Workshops that service lorries, buses and trailers lift a vehicle with a jack, and then need something solid to hold it while people work underneath. They need a screw jack stand. It is placed under an axle or frame member, wound up by hand until it touches, and takes the load when the jack is let down. The jack does the heavy lifting.

The support face is lined up with the axle first, so it must not twist as it rises. It must hold its height by itself, with nothing to latch. Wider frame members must be carried as well as axles. Floors are concrete, often uneven, wet, gritty and salted in winter. One person carries the stand. It should come apart with ordinary spanners, for shipping and for replacing damaged pieces, and take grease from a standard grease gun.

This is a mid-priced trade tool: cost matters, but after safety. The maker is a metalworking shop. Special tooling must pay for itself at this volume, and assembly is by hand with simple fixtures.

| Item | Target or limit |
|---|---|
| Rated load, centred, at any height | 12 t (118 kN) |
| Overload | 18 t, with no lasting set |
| Lowest height | at most 510 mm |
| Greatest height | at least 650 mm |
| Travel | at least 240 mm |
| Axle width held against sliding off | 80 mm |
| Space on the floor | within a 680 mm circle |
| Load line to nearest tipping edge | at least 120 mm |
| Pressure on the floor at rated load | at most 15 MPa |
| Hand force to raise 1.5 t | at most 300 N |
| Mass | at most 25 kg |
| Volume | 3,000 a year |

---

**What the load does**

The stand carries 118 kN standing still, and turns under only a small part of it. So there are two cases: full load at full height, and 1.5 t while a hand winds. A third comes from the wide frame member. It may bear only on whatever keeps an axle from sliding off, so the saddle must also carry 118 kN at its two ends.

**Turn the nut, not the screw**

If the screw turned in a fixed nut, the saddle would need a swivel that carries 118 kN, and the handle would climb with the load. I turn the nut instead. It stays at one height, and a key in the head runs in a keyway along the screw, so the saddle keeps its heading.

A plain face under the nut costs too much effort. At 1.5 t the thread needs 15,000 N × 17.7 mm × tan(2.6° + 8.8°) = 53 Nm, with a friction of 0.15. A plain face of 33 mm mean radius adds 74 Nm. With the handle pushed fully home its grip is 243 mm from the axis, so the hand would need about 525 N. A bought 81111 roller thrust bearing brings that to about 220 N. The thread must then lock alone: its lead angle is 2.6°, against a friction angle of 5.7° even at a friction of 0.1.

**A screw that doesn't buckle**

The screw is 37.8 mm across with a 32.5 mm root and 5 mm pitch. At full height 322 mm stands above the nut. As a column fixed at the nut it buckles at π²EI/4L² = 247 kN, with the keyway taken off. A 7 mm pitch would be a listed size, but its 30 mm root brings this down to about 185 kN, hardly above the overload. I accept a 5 mm pitch, though it isn't listed for this diameter.

Centred load gives 118,000/805 = 147 MPa in the threaded part and 184 MPa at the cross hole for the saddle's pin. At 5 mm off centre, bending brings the threaded part to about 560 MPa. That calls for 42CrMo4, bought quenched and tempered, with a yield of 750 MPa. It isn't welded; a spring pin holds the saddle.

**Fitting the travel into the lowest height**

The nut is 35 mm high above the bearing, and its hub carries the thread 27 mm further down through it. That gives about 60 mm of engaged thread at both ends of travel. The nut's top is 408 mm above the floor, and the saddle adds 57 mm, so the lowest height is 465 mm. With 265 mm of travel the greatest is 730 mm; 10 mm more would bring the screw's 247 kN down to 247 × (322/332)² = 232 kN. Fully lowered, the screw's end is 40 mm above the floor, inside the column.

At the top, a collar on the screw meets the key. At the bottom, the saddle's boss meets the nut.

**Three legs, held together by braces**

A round base plate with a 120 mm radius may touch an uneven floor at one edge only. It then needs 29 mm of thickness to stay below yield, weighs 10 kg, and still rocks. Three feet always land.

Legs fixed rigidly to the head, with feet at the smallest allowed radius of 240 mm, each see 39.3 kN × 167 mm = 6.6 kNm. That takes 50 mm square bar, 21 kg for three. Screw, nut, head and saddle add about 7.5 kg, which breaks the mass limit.

So each leg is bolted at the top and tied to the column by a brace. The feet stand at 266 mm radius. On a frictionless floor each brace pulls 30.8 kN, or 220 MPa across its bolt hole. Sideways, the three pulls balance in the column.

The legs are 4.76 mm channel, open toward the column, so that each slips over a lug on the head and takes the brace inside. Spacers fill the leg on either side of the brace, so the bolt clamps it without crushing the channel.

The spacers also keep that bolt from bending across the 25.9 mm inside the leg. Alone it would see 30.8 kN × 25.9 mm/4 = 199 Nm, or about 1,800 MPa in its threaded shank, twice its 900 MPa yield. So the spacers are 24 mm tube of S355, welded to the brace and bored with it to 12.4 mm. They take the bending at 199,000/1,260 = 158 MPa, or 237 MPa at the overload.

The column's own foot hangs 3 mm clear of the floor. It lands only if the legs sink or a bump lies under it, and then the column acts as a fourth support.

**A saddle loaded at its ends**

The plate is 111 × 73 × 25 mm, with a lip at each end and 88.8 mm between them. With 59 kN on each lip, 17.4 mm outside the boss's 65 mm flange, the plate sees 135 MPa, and 203 MPa at the overload. A 15.9 mm plate would see 335 MPa and 503 MPa, and the second is above the 355 MPa yield of S355. On a plain 48 mm boss the 25 mm plate would reach about 300 MPa at the overload, too close to yield. A step on the boss sits in a recess of the plate and makes the socket's floor 10.3 mm thick, for 114 MPa in shear. Without the step it would be 4.3 mm and 273 MPa, above the 205 MPa at which S355 yields in shear.

**How the pieces are made at 3,000 stands a year**

- Legs, braces and outer feet reach 9,000 a year and ears 18,000, so I choose dies. They ask for one thickness within each piece, and for holes wider than that thickness. The column's foot, at 3,000, is laser cut.
- Head, nut, screw, boss and stubs are turned from bar. The head is bored after its lugs are welded on, with bearing seat, hub well and screw guide in one holding.
- Column, handle and spacers are sawn tube; lugs, saddle plate and lips are sawn bar.
- Welded pieces are S355, or S700MC where the check below calls for it, and powder coated, with threads and seats masked. The screw is blackened.
- The grip is moulded rubber.
- Bearing, key, grease nipple, spring pin and fasteners are bought. The frame uses M12 class 10.9 bolts with lock nuts.

**Order of assembly**

1. Weld the lugs to the head and bore it, then weld on column, middle foot and ears, all in jigs; weld feet to legs, spacers to braces, and boss and lips to the saddle plate. Bore each brace through its spacers. Then coat.
2. Bolt on braces and legs. Tighten the nine nuts last, with the legs spread against their bolts, so the play is gone before the first load.
3. Fit the nipple, lower the screw in, and slide the key down the keyway into its slot.
4. Lay in the bearing and run the nut down with its stubs fitted. Two dog screws then enter the groove in its hub. They keep the nut from lifting more than 0.5 mm when the stand is carried.
5. Set the saddle on the screw and drive its pin. Slip the handle over a stub.

**Check against the brief**

The model that follows still lacks the 44 mm screw, with the parts that must match it, stronger lugs, the higher middle foot, the wiper and seal against dirt, and a bolt in place of the saddle's pin. All five hold up its release, the bolt only if the buyer doesn't allow the punch.

| Target | Verdict |
|---|---|
| 12 t at any height | To be tested. The sums above stay below yield, and so do the 449 MPa with which the top bolts press on the leg holes, but the leg at its lower bolt is only estimated, and the column's wall, which the ears pull outward, still needs a sum |
| 18 t, no lasting set | Missed. The screw is estimated to buckle at about 178 kN, against the overload's 177 kN, so it has no margin until it grows to 44 mm. The saddle plate stays at 203 MPa on its lips. Legs, braces and ears are S700MC: its 700 MPa yield tops the 449 × 1.5 = 674 MPa at the leg holes, the 30,800 × 1.5/(12 × 7.94) = 485 MPa at the brace holes and the 30,800 × 1.5/(2 × 12 × 4.76) = 404 MPa at the ear holes, where S355 would yield at all three. The leg holes come close, so a proof test at 18 t must confirm them. The lugs miss too: pushed up and inward by the legs, they see (41,100 × 30 − 30,700 × 2.5)/5,160 + 30,700/887 = 259 MPa at the cup's edge, or 388 MPa at the overload, above the yield of their S355. They need a stronger steel |
| Lowest height 510 mm | Met: 465 mm |
| Greatest height 650 mm | Met: 730 mm at the lips, 717 mm on the plate |
| Travel 240 mm | Met: 265 mm |
| Axle 80 mm wide | Met: 88.8 mm between lips, if the weld beads inside them stay below 4 mm |
| 680 mm floor circle | Met: 600 mm over the feet; the handle, pushed home, sweeps 581 mm |
| Tipping edge 120 mm | Met: 133 mm, measured through the foot centres |
| Floor pressure 15 MPa | Met on the three legs, as an average: 39.3 kN on a 68 mm disc is 10.8 MPa. Missed, with 33 MPa, if a bump makes the middle foot bear alone |
| 300 N for 1.5 t | Met only as drawn: about 220 N for the thread, and some 15 N for friction at the key. With the 44 mm screw the thread takes 15,000 N × 20.75 mm × tan(2.2° + 8.8°)/243 mm = 249 N, about 265 N with the key; winding a greased sample must confirm it |
| 25 kg | Met only as drawn: about 19 kg, though heavy for one hand. The 44 mm screw adds about 1.1 kg, before the parts that must match it |
| 3,000 a year | Not shown: the price of the dies must still be set against what they save, and the stand costed |
| Apart with ordinary spanners | Met for legs and braces, on nine M12 bolts. Missed for screw and nut, as the saddle's pin needs a punch: a bolt must replace it, unless the buyer, not yet asked, allows the punch |
| Standard grease gun | Met: DIN 71412 nipple |

Weak spots remain:

- The screw yields at about 7 mm off centre, so the load must be set with care. With usual imperfections it is estimated to buckle at about 178 kN, barely above the overload. The screw must grow to 44 mm at the same pitch, with nut, bearing, socket, head and frame to match. It doesn't pass the column's 40.8 mm bore, so a wider column, and the head, lugs and bearing around it, have to be worked out first. Its 38.5 mm root lifts the 247 kN to 247 × (38.5/32.5)⁴ = 486 kN, and the 7 mm to at least 7 × (38.5/32.5)³ = 11.6 mm.
- The stand isn't rated for load on one lip. The socket is estimated to give way from about 20 kN. A sloping frame member can load one lip, so a mark stamped in the saddle plate before coating and the manual both say that the two lips have to touch the member before the jack is let down.
- The leg at its lower bolt is estimated at 330 MPa, or 495 MPa at the overload, below the 700 MPa yield of S700MC. The spacers there take the bolt's bending through their welds to the brace, which the sum for the tube leaves out. A proof test must settle both.
- If the middle foot ever bears alone, it presses on the floor with 33 MPa. A bump over 3 mm high can do this, so the foot must hang higher; trials on rough floors must say how high.
- Nothing seals the nut. Fresh grease has to push the dirt out. Nothing yet shows that this keeps grit and salt water from the thread and the bearing, so a wiper for the screw and a seal between nut and head have to be worked out before release.

design.py (build123d, millimetres) builds the pieces and their assembly, and ends with product, the parts list, where each made piece names the folder of its shop programs. Its other words: bodies: what moves as one, the first standing still; joins: how the copies of a body hold; joints: a tree, each at 0 in the pose drawn; holds_by: the pair that keeps a setting, or hand, or load; loose: taken away before the rest moves; stops: copies that meet at the end of a range; couples: gears, screws, belts and cables; order: each copy with the way it comes from, and how far; show: about six seconds of the product at work; carries: the load of its use; yearly: how many are made in a year; spec: the ratings, loads, sizes and flows of such a product; turn: leaves its place by turning; lead: screwed in along its way; tolerances: datums, sizes and fits that matter, by piece.

FILE: design.py
"""Screw jack stand, 12 t, 465 to 730 mm high; drawn fully raised."""
from math import atan2, ceil, cos, degrees, hypot, radians, sin, sqrt, tan

from build123d import *


HEIGHT, STROKE, RATED_N = 730, 265, 118000
LEG_ANGLES = (90, 210, 330)
SADDLE_ANGLE, NUT_ANGLE, NIPPLE_ANGLE = -128, -3, -83
PLATE = 4.76
EDGE, DRILL_POINT = 1, tan(radians(31))

# Bolts ISO 4017 M12, class 10.9, in close holes, tightened to 80 Nm; all-metal lock nuts ISO 7042, washers ISO 7089
BOLT_D, BOLT_PITCH, BOLT_HOLE, BOLT_AF, BOLT_HEAD = 12, 1.75, 12.4, 18, 7.5
LONG_BOLT, SHORT_BOLT, HEX_NUT_H = 55, 35, 12
BOLT_TURNS = 3 * (180, 0, 0)  # the rear leg's bolts go in from the other side
WASHER_D, WASHER_BORE, WASHER_T = 24, 13, 2.5

# Thread Tr38x5, right hand, ISO 2901 form
PITCH, THREAD_ANGLE, GROOVE_TIP, BACKLASH = 5, 30, 1.8, 0.2
SCREW_D, SCREW_ROOT, NUT_BORE, NUT_ROOT = 37.8, 32.5, 33, 38.5

# Cylindrical roller thrust bearing 81111, about 285 kN at rest
BEARING_D, BEARING_H, RACE_H, UPPER_BORE, LOWER_BORE = 78, 16, 5, 55, 57

# Head: a collar with a flat for each lug, under a cup for the bearing
HEAD_Z, COLLAR_D, COLLAR_H, FLAT_R, CUP_D, CUP_H, CUP_EDGE = 303, 70, 40, 32, 90, 29, 2
HEAD_H = COLLAR_H + CUP_H
SOCKET_D, SOCKET_H, GUIDE_D = 51.1, 14.5, 38
CUP_BORE, CUP_DEPTH, SEAT_H = 80, 15, 5
CUP_FLOOR = HEAD_H - CUP_DEPTH
KEY_W, KEY_DEPTH, KEY_H, KEY_R, KEY_PLAY = 8, 12, 28, 13.3, 0.1  # parallel key DIN 6885 B, set on edge
WELL_D, WELL_FLOOR = 55.3, SOCKET_H + KEY_H  # the nut's hub runs in it

# Three M6 ports open on the groove in the nut's hub: one greases it, and dog screws in the others hold the nut down
PORT_D, PORT_PITCH, PORT_Z = 6, 1, 49.5
NIPPLE_THREAD, NIPPLE_TAP = 5.5, 9  # grease nipple DIN 71412 A
DOG_ANGLES, DOG_SCREW, DOG_AF, DOG_HEAD, DOG_D, DOG_L = (45, 135), 20, 8, 5, 4, 3  # DIN 561 B

# Column and feet: the stand rests on its three legs; the column's foot is clear of the floor, and lands only if they sink
COLUMN_D, FOOT_D, FOOT_T, FOOT_R = 50.8, 68, 6.35, 266
COLUMN_WALL, FLOOR_GAP, DRAIN_D = 5, 3, 10
COLUMN_L = HEAD_Z + SOCKET_H - FOOT_T - FLOOR_GAP

# Legs; lengths run from the top bolt, and the line of the holes lies between the open edge and the back
PIVOT_R, PIVOT_Z, SPLAY = 73, 323, 31.3
LEG_W, LEG_EDGE, LEG_BACK, LEG_TOP, LEG_HOLES, LEG_CORNER, BEND_R = 35.4, 21, 26, 17, 300, 8, 9
LEG_L = (PIVOT_Z - FOOT_T) / cos(radians(SPLAY))
LEG_SLANT = tan(radians(SPLAY))

# Lugs: each stands on its flat, and bears up against the cup
LUG_W, LUG_H = 25.4, 34.925
LUG_NOSE = 15  # past the bolt, mitred to follow the leg's back
LUG_ROOT, LUG_TOP = PIVOT_R - FLAT_R, HEAD_Z + COLLAR_H - PIVOT_Z

# Braces, each between two ears on the column; ears and legs are drawn before the bolts close their play
EAR_BOLT_R, EAR_Z, EAR_H, EAR_NOSE, EAR_CORNER, EAR_GAP = 52, 77, 38, 16, 3, 8.4
EAR_ROOT = EAR_BOLT_R - sqrt(COLUMN_D**2 - EAR_GAP**2) / 2
BRACE_W, BRACE_T = 30, 7.94
BRACE_END = 20  # past each bolt
KNEE_R = PIVOT_R + LEG_HOLES * sin(radians(SPLAY))
KNEE_Z = PIVOT_Z - LEG_HOLES * cos(radians(SPLAY))
BRACE_L = hypot(KNEE_R - EAR_BOLT_R, KNEE_Z - EAR_Z)
BRACE_SLOPE = degrees(atan2(KNEE_Z - EAR_Z, KNEE_R - EAR_BOLT_R))
SPACER_D, SPACER_L = 24, 8.6  # welded to either side of the brace, inside the leg, and bored with it

# Collar nut; its hub carries the thread on down through the bearing, and ends in a groove
NUT_D, NUT_H = 85, 35
NUT_Z = HEAD_Z + CUP_FLOOR + BEARING_H
HUB_D, HUB_H = UPPER_BORE - 0.02, NUT_Z - HEAD_Z - WELL_FLOOR - 0.5
GALLERY_D, GALLERY_W, GALLERY_Z, GREASE_HOLE = 49, 5, HEAD_Z + PORT_Z - NUT_Z, 3

# Stubs, screwed home on their points with thread lock; handle and grip
STUB_ANGLES = (0, 90, 180, 270)
STUB_D, STUB_L, NECK_D, STUB_NECK = 14.287, 70, 12, 2
STUB_M, STUB_PITCH, STUB_THREAD, STUB_TAP, STUB_DRILL, POINT_D = 14, 1.5, 15, 15.7, 18, 7
SHANK_L = STUB_DRILL + (STUB_M - STUB_PITCH - POINT_D) / 2 * DRILL_POINT
POINT_L = (NECK_D - POINT_D) / 2 * DRILL_POINT
HANDLE_D, HANDLE_WALL, HANDLE_L, HANDLE_R = 17.462, 1.2, 245, 57
GRIP_D, GRIP_L, GRIP_BEAD = 21, 95, 1.5
GRIP_BORE, GRIP_END = 16.7, 3  # stretched over the handle
RIBS, RIB_D, RIB_H, RIB_START, RIB_L = 20, 2.4, 0.7, 10, 60

# Saddle: the lips stand on the plate, and the boss is a socket for the screw, with a spigot welded into the plate
# The warning that both lips must touch the member is stamped in the plate before coating; it is not drawn
SADDLE_L, SADDLE_W, SADDLE_T = 111, 73.025, 25
LIP_T, LIP_H = 11.112, 12.7
SADDLE_Z = HEIGHT - LIP_H - SADDLE_T
BOSS_D, BOSS_Z = 48, NUT_Z + NUT_H + STROKE
BOSS_H = SADDLE_Z - BOSS_Z
BOSS_BORE, BOSS_DEPTH = 32, 15
FLANGE_D, FLANGE_RIM, FLANGE_H = 65, 6, 8  # backs the plate when the load lies on the lips
PLUG_HOLE, PLUG_SINK = 20, 26
SPIGOT_D, SPIGOT_BEVEL = PLUG_HOLE - 0.2, 5  # the bevel lies under the ring weld
RECESS_D, STEP_H = 44, 6  # a step on the boss thickens the socket's floor, and sits in a recess under the plate
STEP_D = RECESS_D - 0.3
PIN_D, PIN_L, PIN_Z, PIN_ANGLE = 5, 45, 6, -45  # spring pin ISO 8752

# Lead screw, from its lower end: a collar that stops against the key, a neck, the thread, and a plain end for the saddle
STOP_H, RELIEF_W = 12, 8
SCREW_Z = HEAD_Z + SOCKET_H - STOP_H
THREAD_START, THREAD_END = STOP_H + RELIEF_W, BOSS_Z - SCREW_Z
SCREW_L, END_D = THREAD_END + BOSS_DEPTH, BOSS_BORE - 0.04
KEYWAY_W, KEYWAY_R = KEY_W + 0.2, KEY_R - 0.2
RELIEF_D, SCREW_LEAD_IN = 25, 2
# The screw rests on the nut's flanks, with all the backlash above
NUT_PHASE = (SCREW_Z - NUT_Z + BACKLASH / 2 + PITCH * (0.5 + (NUT_ANGLE - SADDLE_ANGLE) / 360)) % PITCH

UP = (Align.CENTER, Align.CENTER, Align.MIN)
DOWN = (Align.CENTER, Align.CENTER, Align.MAX)


def radial(angle, r, z):
    """A place on the stand's side, its z pointing outward."""
    return Rot(0, 0, angle) * Pos(r, 0, z) * Rot(0, 90, 0)


def across(angle, r, z):
    """A place in a leg's plane: x outward, y up, z along the bolts, toward their nuts except on the rear leg."""
    return Rot(0, 0, angle) * Pos(r, 0, z) * Rot(90, 0, 0)


def ring(d, bore, height):
    with BuildPart() as part:
        Cylinder(d / 2, height, align=UP)
        Hole(bore / 2)
    return part.part


def hexagon(af, height):
    """A hexagon with chamfered corners."""
    with BuildPart() as part:
        Cylinder(af * 0.58, height, align=UP)
        chamfer(part.edges().filter_by(GeomType.CIRCLE), af * 0.07)
        with BuildSketch():
            RegularPolygon(af / 2, 6, major_radius=False)
        extrude(amount=height, mode=Mode.INTERSECT)
    return part.part


def blind_hole(d, depth):
    """The room of a drilled hole with its point, down from z = 0."""
    with BuildPart() as part:
        with BuildSketch(Plane.XZ):
            Polygon((0, 0), (0, -depth - d / 2 * DRILL_POINT), (d / 2, -depth), (d / 2, 0), align=None)
        revolve(axis=Axis.Z)
    return part.part


def thread_turn(root_d, mouth_d):
    """One turn of the trapezoidal groove."""
    root, mouth = root_d / 2, mouth_d / 2
    half = GROOVE_TIP / 2 + abs(mouth - root) * tan(radians(THREAD_ANGLE / 2))
    with BuildPart() as part:
        with BuildLine() as path:
            Helix(PITCH, PITCH, root)
        with BuildSketch(Plane.XZ):
            Polygon((root, -GROOVE_TIP / 2), (mouth, -half), (mouth, half), (root, GROOVE_TIP / 2), align=None)
        sweep(path=path.line, is_frenet=True)
    return part.part


def make_column():
    return ring(COLUMN_D, COLUMN_D - 2 * COLUMN_WALL, COLUMN_L)


def make_column_foot():
    return ring(FOOT_D, DRAIN_D, FOOT_T)


def make_foot():
    with BuildPart() as part:
        Cylinder(FOOT_D / 2, FOOT_T, align=UP)
    return part.part


def make_head():
    with BuildPart() as part:
        with Locations((0, 0, COLLAR_H)):
            Cylinder(CUP_D / 2, CUP_H, align=UP)
        fillet(part.edges().filter_by(GeomType.CIRCLE), CUP_EDGE)
        Cylinder(COLLAR_D / 2, COLLAR_H, align=UP)
        Cylinder(SOCKET_D / 2, SOCKET_H, align=UP, mode=Mode.SUBTRACT)
        chamfer(part.edges().group_by(Axis.Z)[0], EDGE)
        with Locations(*[radial(a, FLAT_R, COLLAR_H / 2) for a in LEG_ANGLES]):
            Box(COLLAR_H, COLLAR_D, COLLAR_D, align=UP, mode=Mode.SUBTRACT)
        with Locations((0, 0, HEAD_H)):
            CounterBoreHole(GUIDE_D / 2, BEARING_D / 2, CUP_DEPTH)  # H7 seat for the 81111
            Hole(CUP_BORE / 2, CUP_DEPTH - SEAT_H)
            Hole(WELL_D / 2, HEAD_H - WELL_FLOOR)
        with Locations((0, 0, CUP_FLOOR + SEAT_H)):
            Cone(BEARING_D / 2, CUP_BORE / 2, EDGE, align=DOWN, mode=Mode.SUBTRACT)
        # The key stands in this broached slot on the column's end, under the nut's hub
        with BuildSketch(Plane.XY.rotated((0, 0, SADDLE_ANGLE))):
            Rectangle(KEY_R + KEY_DEPTH + KEY_PLAY, KEY_W + KEY_PLAY, align=(Align.MIN, Align.CENTER))
        extrude(amount=WELL_FLOOR, mode=Mode.SUBTRACT)
        with Locations(radial(NIPPLE_ANGLE, CUP_D / 2, PORT_Z)):
            CounterBoreHole((PORT_D - PORT_PITCH) / 2, PORT_D / 2, NIPPLE_TAP, CUP_D / 2)
        with Locations(*[radial(a, CUP_D / 2, PORT_Z) for a in DOG_ANGLES]):
            Hole(PORT_D / 2, CUP_D / 2)
    return part.part


def make_lug():
    low = LUG_TOP - LUG_H
    with BuildPart() as part:
        with BuildSketch():
            Polygon((-LUG_ROOT, low), (LUG_NOSE - low * LEG_SLANT, low), (LUG_NOSE - LUG_TOP * LEG_SLANT, LUG_TOP),
                    (-LUG_ROOT, LUG_TOP), align=None)
        extrude(amount=LUG_W / 2, both=True)
        Hole(BOLT_HOLE / 2)
    return part.part


def make_ear():
    with BuildPart() as part:
        with BuildSketch() as outline:
            with Locations((-EAR_ROOT, 0)):
                Rectangle(EAR_ROOT + EAR_NOSE, EAR_H, align=(Align.MIN, Align.CENTER))
            fillet(outline.vertices(), EAR_CORNER)
        extrude(amount=PLATE)
        Hole(BOLT_HOLE / 2)
    return part.part


def make_leg():
    """A channel along x from the top bolt, its back toward +y, thickened from its inside faces."""
    back = LEG_BACK - PLATE
    with BuildPart() as inside:
        with BuildSketch() as side:
            Polygon((-LEG_TOP, -LEG_EDGE), (LEG_L - LEG_EDGE * LEG_SLANT, -LEG_EDGE), (LEG_L + back * LEG_SLANT, back),
                    (-LEG_TOP, back), align=None)
            fillet(side.vertices().sort_by_distance((-LEG_TOP, -LEG_EDGE))[0], LEG_CORNER)
        extrude(amount=LEG_W / 2 - PLATE, both=True)
        fillet(inside.edges().filter_by(Axis.X).group_by(Axis.Y)[-1], BEND_R)
    with BuildPart() as part:
        for wall in inside.faces().filter_by(lambda f: abs(f.normal_at().X) < 0.01 and f.normal_at().Y > -0.5):
            thicken(wall, PLATE)
        with Locations((0, 0), (LEG_HOLES, 0)):
            Hole(BOLT_HOLE / 2)
    return part.part


def make_brace():
    with BuildPart() as part:
        with BuildSketch():
            with Locations((BRACE_L / 2, 0)):
                SlotOverall(BRACE_L + 2 * BRACE_END, BRACE_W)  # round ends
        extrude(amount=BRACE_T)
        with Locations((0, 0), (BRACE_L, 0)):
            Hole(BOLT_HOLE / 2)
    return part.part


def make_spacer():
    return ring(SPACER_D, BOLT_HOLE, SPACER_L)


def make_collar_nut():
    groove = thread_turn(NUT_ROOT, NUT_BORE - EDGE)
    seat = blind_hole(STUB_M - STUB_PITCH, STUB_DRILL)
    gallery = ring(NUT_D, GALLERY_D, GALLERY_W)
    with BuildPart() as part:
        Cylinder(NUT_D / 2, NUT_H, align=UP)
        Cylinder(HUB_D / 2, HUB_H, align=DOWN)  # seat for the 81111's shaft washer and cage
        Hole(NUT_BORE / 2)
        bore, hub, rim = part.edges().filter_by(GeomType.CIRCLE).group_by(SortBy.RADIUS)
        chamfer([*bore, hub.sort_by(Axis.Z)[0], *rim], EDGE)
        add(Pos(0, 0, GALLERY_Z - GALLERY_W / 2) * gallery, mode=Mode.SUBTRACT)
        with Locations(radial(0, GALLERY_D / 2, GALLERY_Z)):
            Hole(GREASE_HOLE / 2, GALLERY_D / 2)
        with Locations(*[(0, 0, k * PITCH + NUT_PHASE) for k in range(-ceil(HUB_H / PITCH) - 1, ceil(NUT_H / PITCH))]):
            add(groove, mode=Mode.SUBTRACT)
        with Locations(*[radial(a, NUT_D / 2, NUT_H / 2) for a in STUB_ANGLES]):
            add(seat, mode=Mode.SUBTRACT)
            Hole(STUB_M / 2, STUB_TAP)
    return part.part


def make_stub():
    """The neck is the relief of its thread; the point seats on the floor of the hole."""
    with BuildPart() as part:
        with Locations((0, 0, STUB_NECK)):
            Cylinder(STUB_D / 2, STUB_L - STUB_NECK, align=UP)
        chamfer(part.edges().filter_by(GeomType.CIRCLE), EDGE)
        with Locations((0, 0, -STUB_THREAD)):
            Cone(NECK_D / 2, STUB_M / 2, EDGE, align=UP)
        with Locations((0, 0, -EDGE)):
            Cylinder(STUB_M / 2, STUB_THREAD - 2 * EDGE, align=DOWN)
        with Locations((0, 0, POINT_L - SHANK_L)):
            Cylinder(NECK_D / 2, STUB_L, align=UP)
            Cone(POINT_D / 2, NECK_D / 2, POINT_L, align=DOWN)
    return part.part


def make_handle():
    return ring(HANDLE_D, HANDLE_D - 2 * HANDLE_WALL, HANDLE_L)


def make_grip():
    with BuildPart() as part:
        Cylinder(GRIP_D / 2, GRIP_L, align=UP)
        fillet(part.edges().sort_by(Axis.Z)[-1], 2)
        Cylinder(GRIP_D / 2 + RIB_H / 2, GRIP_BEAD, align=UP)
        with BuildSketch(Plane.XY.offset(RIB_START)):
            with PolarLocations(GRIP_D / 2 + RIB_H - RIB_D / 2, RIBS):
                Circle(RIB_D / 2)
        extrude(amount=RIB_L)
        Cylinder(GRIP_BORE / 2, GRIP_L - GRIP_END, align=UP, mode=Mode.SUBTRACT)
    return part.part


def make_lead_screw():
    groove = thread_turn(SCREW_ROOT, SCREW_D + EDGE)
    relief = ring(BOSS_D, RELIEF_D, RELIEF_W)
    with BuildPart() as part:
        Cylinder(SCREW_D / 2, THREAD_END - SCREW_LEAD_IN, align=UP)
        with Locations((0, 0, THREAD_END)):
            Cone(SCREW_D / 2, END_D / 2, SCREW_LEAD_IN, align=DOWN)
            Cylinder(END_D / 2, BOSS_DEPTH, align=UP)
        rims = part.edges().sort_by(Axis.Z)
        chamfer([rims[0], rims[-1]], EDGE)
        add(Pos(0, 0, STOP_H) * relief, mode=Mode.SUBTRACT)
        with BuildSketch(Plane.YZ.offset(KEYWAY_R)):
            with Locations((0, THREAD_END - SCREW_LEAD_IN)):
                Rectangle(KEYWAY_W, THREAD_END - SCREW_LEAD_IN - STOP_H, align=(Align.CENTER, Align.MAX))
                Circle(KEYWAY_W / 2)
        extrude(amount=KEY_DEPTH, mode=Mode.SUBTRACT)
        with Locations(radial(PIN_ANGLE, 0, THREAD_END + PIN_Z)):
            Hole(PIN_D / 2)
        with Locations(*[(0, 0, z) for z in range(THREAD_START - PITCH, ceil(THREAD_END), PITCH)]):
            add(groove, mode=Mode.SUBTRACT)
    return part.part


def make_saddle_boss():
    with BuildPart() as part:
        Cylinder(BOSS_D / 2, BOSS_H, align=UP)
        with Locations((0, 0, BOSS_H - FLANGE_RIM)):
            Cone(BOSS_D / 2, FLANGE_D / 2, FLANGE_H - FLANGE_RIM, align=DOWN)
            Cylinder(FLANGE_D / 2, FLANGE_RIM, align=UP)
        Cylinder(STEP_D / 2, BOSS_H + STEP_H, align=UP)
        chamfer(part.edges().sort_by(Axis.Z)[-1], EDGE)
        Cylinder(SPIGOT_D / 2, BOSS_H + SADDLE_T, align=UP)
        Cylinder(BOSS_BORE / 2, BOSS_DEPTH, align=UP, mode=Mode.SUBTRACT)
        chamfer(part.edges().group_by(Axis.Z)[0], EDGE)
        chamfer(part.edges().sort_by(Axis.Z)[-1], SPIGOT_BEVEL)
        with Locations(radial(PIN_ANGLE, 0, PIN_Z)):
            Hole(PIN_D / 2)
    return part.part


def make_saddle_plate():
    with BuildPart() as part:
        Box(SADDLE_L, SADDLE_W, SADDLE_T, align=UP)
        with Locations((0, 0, SADDLE_T)):
            CounterSinkHole(PLUG_HOLE / 2, PLUG_SINK / 2, counter_sink_angle=90)  # groove for the ring weld
        Cylinder(RECESS_D / 2, STEP_H, align=UP, mode=Mode.SUBTRACT)
    return part.part


def make_saddle_lip():
    with BuildPart() as part:
        Box(LIP_T, SADDLE_W, LIP_H, align=UP)
    return part.part


def make_key():
    with BuildPart() as part:
        Box(KEY_DEPTH, KEY_W, KEY_H, align=(Align.MIN, Align.CENTER, Align.MAX))
    return part.part


def make_lower_race():
    return ring(BEARING_D, LOWER_BORE, RACE_H)


def make_upper_race():
    with BuildPart() as part:
        Cylinder(BEARING_D / 2, RACE_H, align=DOWN)
        Cylinder(BEARING_D / 2 - EDGE, BEARING_H - RACE_H, align=DOWN)  # cage and rollers
        Hole(UPPER_BORE / 2)
    return part.part


def make_grease_nipple():
    with BuildPart() as part:
        with BuildSketch(Plane.XZ):
            with BuildLine():
                Polyline((2, 10.5), (1, 10.5), (1, 10), (0, 10.4), (0, 0), (2.4, 0), (2.4, 6))
                ThreePointArc((2.4, 6), (3.25, 8), (2, 10.5))
            make_face()
        revolve(axis=Axis.Z)
        add(hexagon(7, 3))
        Cylinder(PORT_D / 2, NIPPLE_THREAD, align=DOWN)
    return part.part


def make_bolt(d, length, af, head):
    with BuildPart() as part:
        Cylinder(d / 2, length, align=DOWN)
        chamfer(part.edges().sort_by(Axis.Z)[0], 0.6)
        add(hexagon(af, head))
    return part.part


def make_dog_screw():
    with BuildPart() as part:
        add(make_bolt(PORT_D, DOG_SCREW - DOG_L, DOG_AF, DOG_HEAD))
        Cylinder(DOG_D / 2, DOG_SCREW, align=DOWN)
    return part.part


def make_spring_pin():
    return ring(PIN_D, PIN_D - 2, PIN_L)  # without its slit


def make_hex_nut():
    with BuildPart() as part:
        add(hexagon(BOLT_AF, HEX_NUT_H))
        Hole(BOLT_D / 2)
    return part.part


if __name__ == "__main__":
    lug, ear, leg, foot, brace, spacer = make_lug(), make_ear(), make_leg(), make_foot(), make_brace(), make_spacer()
    stub, lip, hex_nut = make_stub(), make_saddle_lip(), make_hex_nut()
    long_bolt, short_bolt = (make_bolt(BOLT_D, length, BOLT_AF, BOLT_HEAD) for length in (LONG_BOLT, SHORT_BOLT))

    dog_screw, washer = make_dog_screw(), ring(WASHER_D, WASHER_BORE, WASHER_T)
    leg_holes = [across(a, r, z) for r, z in ((PIVOT_R, PIVOT_Z), (KNEE_R, KNEE_Z)) for a in LEG_ANGLES]
    ear_holes = [across(a, EAR_BOLT_R, EAR_Z) for a in LEG_ANGLES]
    ear_side = EAR_GAP / 2 + PLATE
    bolts = [at * Rot(turn, 0, 0) for at, turn in zip(leg_holes + ear_holes, BOLT_TURNS)]
    nut_faces = [at * Pos(0, 0, LEG_W / 2) for at in bolts[:6]] + [at * Pos(0, 0, ear_side) for at in bolts[6:]]
    keyed, flip = Rot(0, 0, SADDLE_ANGLE), Rot(180, 0, 0)
    handle_at = radial(NUT_ANGLE + 180, HANDLE_R, NUT_Z + NUT_H / 2)

    assembly = Compound(children=[
        Pos(0, 0, FLOOR_GAP + FOOT_T) * make_column(),  # Column-1
        Pos(0, 0, FLOOR_GAP) * make_column_foot(),  # Column foot-1
        Pos(0, 0, HEAD_Z) * make_head(),  # Head-1
        *[at * lug for at in leg_holes[:3]],  # Lug
        *[at * Pos(0, 0, side) * ear for side in (-ear_side, EAR_GAP / 2) for at in ear_holes],  # Ear
        *[at * Rot(0, 0, SPLAY - 90) * leg for at in leg_holes[:3]],  # Leg
        *[Rot(0, 0, a) * Pos(FOOT_R, 0, 0) * foot for a in LEG_ANGLES],  # Foot
        *[at * Pos(0, 0, -BRACE_T / 2) * Rot(0, 0, BRACE_SLOPE) * brace for at in ear_holes],  # Brace
        *[at * side * Pos(0, 0, BRACE_T / 2) * spacer for side in (flip, Rot()) for at in leg_holes[3:]],  # Spacer
        *[at * flip * Pos(0, 0, LEG_W / 2) * long_bolt for at in bolts[:6]],  # Leg bolt
        *[at * flip * Pos(0, 0, ear_side) * short_bolt for at in bolts[6:]],  # Brace bolt
        *[at * washer for at in nut_faces],  # Washer
        *[at * Pos(0, 0, WASHER_T) * hex_nut for at in nut_faces],  # Hex nut
        radial(NIPPLE_ANGLE, CUP_D / 2, HEAD_Z + PORT_Z) * make_grease_nipple(),  # Grease nipple-1
        *[radial(a, CUP_D / 2, HEAD_Z + PORT_Z) * dog_screw for a in DOG_ANGLES],  # Dog screw, thread lock
        keyed * Pos(KEY_R, 0, HEAD_Z + WELL_FLOOR) * make_key(),  # Key-1
        Pos(0, 0, HEAD_Z + CUP_FLOOR) * make_lower_race(),  # Lower race-1
        Pos(0, 0, NUT_Z) * make_upper_race(),  # Upper race-1
        Pos(0, 0, NUT_Z) * Rot(0, 0, NUT_ANGLE) * make_collar_nut(),  # Collar nut-1
        *[radial(NUT_ANGLE + a, NUT_D / 2, NUT_Z + NUT_H / 2) * stub for a in STUB_ANGLES],  # Stub
        handle_at * make_handle(),  # Handle-1
        handle_at * Pos(0, 0, HANDLE_L + GRIP_END - GRIP_L) * make_grip(),  # Grip-1
        keyed * Pos(0, 0, SCREW_Z) * make_lead_screw(),  # Lead screw-1
        keyed * Pos(0, 0, BOSS_Z) * make_saddle_boss(),  # Saddle boss-1
        keyed * radial(PIN_ANGLE, -PIN_L / 2, BOSS_Z + PIN_Z) * make_spring_pin(),  # Spring pin-1
        keyed * Pos(0, 0, SADDLE_Z) * make_saddle_plate(),  # Saddle plate-1
        *[keyed * Pos(side * (SADDLE_L - LIP_T) / 2, 0, SADDLE_Z + SADDLE_T) * lip for side in (1, -1)],  # Saddle lip
    ])


def made(name, material, finish="black paint", **more):  # the paint is a powder coat
    return {name: {"folder": name.lower().replace(" ", "_"), "material": material, "finish": finish, **more}}


def plated(name, grams, d, pitch, to):
    """A bought part with one thread from z = 0: male below, female above."""
    return {"bought": name, "material": "steel", "finish": "zinc steel", "grams": grams,
            "threads": [{"male": to < 0, "d": d, "pitch": pitch, "from": [0, 0, 0], "to": [0, 0, to]}]}


def way(angle):
    return [cos(radians(angle)), sin(radians(angle)), 0]


def put(copy, source, travel=60):
    return {"put": [copy], "from": source, "travel": travel}


def bolted(bolt, n, angle):
    angle += BOLT_TURNS[n - 1]
    return [put(bolt, way(angle + 90), 45), put(f"Washer-{n}", way(angle - 90), 15), put(f"Hex nut-{n}", way(angle - 90), 15)]


S355, S700 = "structural steel S355", "high-strength steel S700MC"
C45, RUBBER = "steel C45", "rubber NBR"
ALLOY = "alloy steel 42CrMo4"  # bar bought quenched and tempered, yield 750 MPa
ABOVE, BELOW = [0, 0, 1], [0, 0, -1]
LEGS = list(enumerate(LEG_ANGLES, 1))
STROKE_ANGLE = 360 * STROKE / PITCH

product = {
    "name": "Screw jack stand, 12 t",
    "yearly": 3000,
    "pieces": {
        **made("Column", S355),
        **made("Column foot", S355),
        **made("Head", S355),
        **made("Lug", S355),
        **made("Ear", S700),
        **made("Leg", S700),
        **made("Foot", S355),
        **made("Brace", S700),
        **made("Spacer", S355),
        **made("Collar nut", S355, threads=[
            {"male": False, "d": STUB_M, "pitch": STUB_PITCH, "from": radial(a, NUT_D / 2, NUT_H / 2).position,
             "to": radial(a, NUT_D / 2 - STUB_TAP, NUT_H / 2).position} for a in STUB_ANGLES]),
        **made("Stub", ALLOY, threads=[{"male": True, "d": STUB_M, "pitch": STUB_PITCH, "from": [0, 0, -EDGE], "to": [0, 0, -STUB_THREAD]}]),
        **made("Handle", S355),
        **made("Grip", RUBBER, "black rubber"),
        **made("Lead screw", ALLOY, "blackened steel"),
        **made("Saddle boss", S355),
        **made("Saddle plate", S355),
        **made("Saddle lip", S355),
        "Leg bolt": {"bought": "ISO4017 M12x55", "finish": "zinc steel"},  # class 10.9
        "Brace bolt": {"bought": "ISO4017 M12x35", "finish": "zinc steel"},  # class 10.9
        "Washer": {"bought": "ISO7089 M12", "finish": "zinc steel"},
        "Hex nut": plated("all-metal lock nut ISO 7042 M12, class 10", 17, BOLT_D, BOLT_PITCH, HEX_NUT_H),
        "Grease nipple": plated("grease nipple DIN 71412 A M6", 4, PORT_D, PORT_PITCH, -NIPPLE_THREAD),
        "Dog screw, thread lock": plated("hexagon screw with dog point DIN 561 B M6x20", 6, PORT_D, PORT_PITCH, DOG_L - DOG_SCREW),
        "Spring pin": {"bought": "spring pin ISO 8752 5x45", "material": "spring steel", "finish": "blackened steel", "grams": 4},
        "Key": {"bought": "parallel key DIN 6885 B 12x8x28", "material": C45, "finish": "steel", "grams": 21},
        "Lower race": {"bought": "roller thrust bearing 81111", "material": "bearing steel 100Cr6", "finish": "steel", "grams": 85},
        "Upper race": {"bought": "roller thrust bearing 81111", "material": "bearing steel 100Cr6", "finish": "steel", "grams": 140},
    },
    "bodies": {
        "frame": ["Column-1"],
        "nut": ["Collar nut-1", "Upper race-1", "Stub-1", "Stub-2", "Stub-3", "Stub-4"],
        "handle": ["Handle-1", "Grip-1"],
        "screw": ["Lead screw-1", "Spring pin-1", "Saddle boss-1", "Saddle plate-1", "Saddle lip-1", "Saddle lip-2"],
    },
    "joins": [  # MIG welds, made in jigs; their beads are not drawn
        ["Column-1", "Head-1", "weld"],
        ["Column foot-1", "Column-1", "weld"],
        *[[f"Lug-{n}", "Head-1", "weld"] for n, _ in LEGS],
        *[[f"Ear-{n}", "Column-1", "weld"] for n in range(1, 7)],
        *[[f"Foot-{n}", f"Leg-{n}", "weld"] for n, _ in LEGS],
        *[[f"Spacer-{k}", f"Brace-{n}", "weld"] for n, _ in LEGS for k in (n, n + 3)],
        ["Saddle lip-1", "Saddle plate-1", "weld"],
        ["Saddle lip-2", "Saddle plate-1", "weld"],
        ["Saddle boss-1", "Saddle plate-1", "weld"],  # a fillet as high as the flange's rim; the groove round the spigot filled flush
        ["Spring pin-1", "Saddle boss-1", "press"],
        ["Spring pin-1", "Lead screw-1", "press"],
        ["Grip-1", "Handle-1", "press"],
    ],
    "joints": [
        {"name": "turn", "type": "hinge", "on": "frame", "moves": "nut", "at": [0, 0, NUT_Z], "axis": ABOVE,
         "range": [0, STROKE_ANGLE], "holds_by": ["Lead screw-1", "Collar nut-1"]},  # self-locking, lead angle 2.6 degrees
        {"name": "lift", "type": "slide", "on": "frame", "moves": "screw", "at": [0, 0, SCREW_Z], "axis": ABOVE,
         "range": [-STROKE, 0]},
        {"name": "slip", "type": "slide", "on": "nut", "moves": "handle", "at": [0, 0, NUT_Z + NUT_H / 2],
         "axis": way(NUT_ANGLE + 180), "range": [NUT_D / 2 - HANDLE_R, STUB_L], "loose": True},
    ],
    "couples": [{"follows": "lift", "drive": "turn", "ratio": -PITCH / 360, "between": ["Lead screw-1", "Collar nut-1"]}],
    "stops": [
        {"joint": "lift", "at": 0, "between": ["Lead screw-1", "Key-1"]},
        {"joint": "lift", "at": -STROKE, "between": ["Saddle boss-1", "Collar nut-1"]},
    ],
    "order": [
        {"put": ["Head-1"]},
        *[put(f"Lug-{n}", way(a)) for n, a in LEGS],  # the head is then bored to size
        put("Column-1", BELOW),
        put("Column foot-1", BELOW),
        *[put(f"Ear-{k}", way(a)) for n, a in LEGS for k in (n, n + 3)],
        # Weldments are coated first; the nine nuts are tightened last, with the legs spread against their bolts
        *[step for n, a in LEGS for step in (
            {"group": f"brace {n}", "steps": [
                {"put": [f"Brace-{n}"]}, put(f"Spacer-{n}", way(a + 90)), put(f"Spacer-{n + 3}", way(a - 90))]},
            put(f"@brace {n}", way(a)),
            *bolted(f"Brace bolt-{n}", n + 6, a),
            {"group": f"leg {n}", "steps": [{"put": [f"Leg-{n}"]}, put(f"Foot-{n}", BELOW)]},
            put(f"@leg {n}", way(a), 80),
            *bolted(f"Leg bolt-{n}", n, a),
            *bolted(f"Leg bolt-{n + 3}", n + 3, a))],
        put("Grease nipple-1", way(NIPPLE_ANGLE)),
        put("Lead screw-1", ABOVE, 80),
        {"put": ["Key-1"], "path": [[0, 0, 60], [40 * v for v in way(SADDLE_ANGLE)]]},  # slid down the keyway into its slot
        {"put": ["Lower race-1", "Upper race-1"], "from": ABOVE, "travel": SCREW_L},
        {"group": "nut", "steps": [
            {"put": ["Collar nut-1"]},
            *[put(f"Stub-{n}", way(NUT_ANGLE + a)) for n, a in enumerate(STUB_ANGLES, 1)]]},
        {**put("@nut", ABOVE, THREAD_END), "lead": PITCH, "at": [0, 0, 0]},
        *[put(f"Dog screw, thread lock-{n}", way(a)) for n, a in enumerate(DOG_ANGLES, 1)],
        {"group": "saddle", "steps": [
            {"put": ["Saddle plate-1"]},
            put("Saddle boss-1", BELOW),
            put("Saddle lip-1", ABOVE),
            put("Saddle lip-2", ABOVE)]},
        put("@saddle", ABOVE),
        put("Spring pin-1", way(SADDLE_ANGLE + PIN_ANGLE)),
        {"group": "handle", "steps": [{"put": ["Handle-1"]}, put("Grip-1", way(NUT_ANGLE + 180), GRIP_L)]},
        put("@handle", way(NUT_ANGLE + 180), STUB_L),
    ],
    "show": [
        {"move": {"turn": 360}, "seconds": 1.5},
        {"move": {"turn": 30 * 360}, "seconds": 2.5},
        {"move": {"turn": 0}, "seconds": 2.5},
    ],
    # Rated for a centred load, on the plate or across both lips
    "carries": [{"on": ["Saddle plate-1"], "newtons": RATED_N},
                {"on": ["Saddle lip-1", "Saddle lip-2"], "newtons": RATED_N}],
    "tolerances": {
        "Head": {"general": "ISO 2768-mK", "features": [
            {"at": [0, 0, CUP_FLOOR + 2], "d": BEARING_D, "size": "H7"},
            {"at": [0, 0, WELL_FLOOR + 2], "d": WELL_D, "size": "H9"},
            {"at": [0, 0, SOCKET_H + KEY_H / 2], "d": GUIDE_D, "size": "H8"},
            *[{"at": Vector(KEY_R + KEY_DEPTH - 3, side * (KEY_W + KEY_PLAY) / 2, SOCKET_H + KEY_H / 2).rotate(Axis.Z, SADDLE_ANGLE),
               "place": 0.04} for side in (1, -1)]]},
        "Collar nut": {"general": "ISO 2768-mK", "datums": [[(HUB_D + NUT_D) / 4, 0, 0]], "features": [
            {"at": [HUB_D / 2, 0, -RACE_H / 2], "size": "js8"},
            {"at": [(HUB_D + NUT_ROOT) / 4, 0, -HUB_H], "place": 0.1}]},
        "Lead screw": {"general": "ISO 2768-mK", "features": [
            {"at": [0, 0, STOP_H / 2], "d": SCREW_D, "size": "h8"},  # collar and crests
            {"at": [0, 0, SCREW_L - 3], "d": END_D, "size": "h8"},
            *[{"at": [KEYWAY_R + 1, side * KEYWAY_W / 2, SCREW_L / 2], "place": 0.05} for side in (1, -1)]]},
        "Saddle boss": {"general": "ISO 2768-mK", "features": [{"at": [0, 0, BOSS_DEPTH - 3], "d": BOSS_BORE, "size": "H9"}]},
    },
    "spec": {
        "size": [None, None, HEIGHT],
        # A jack raises and lowers the 12 t; the handle sets and snugs the stand, and 280 N at its grip lifts 2 t
        "work": [{"drive": "turn", "by": "arm", "out": "lift", "travel": STROKE, "newtons": 20000}],
    },
}
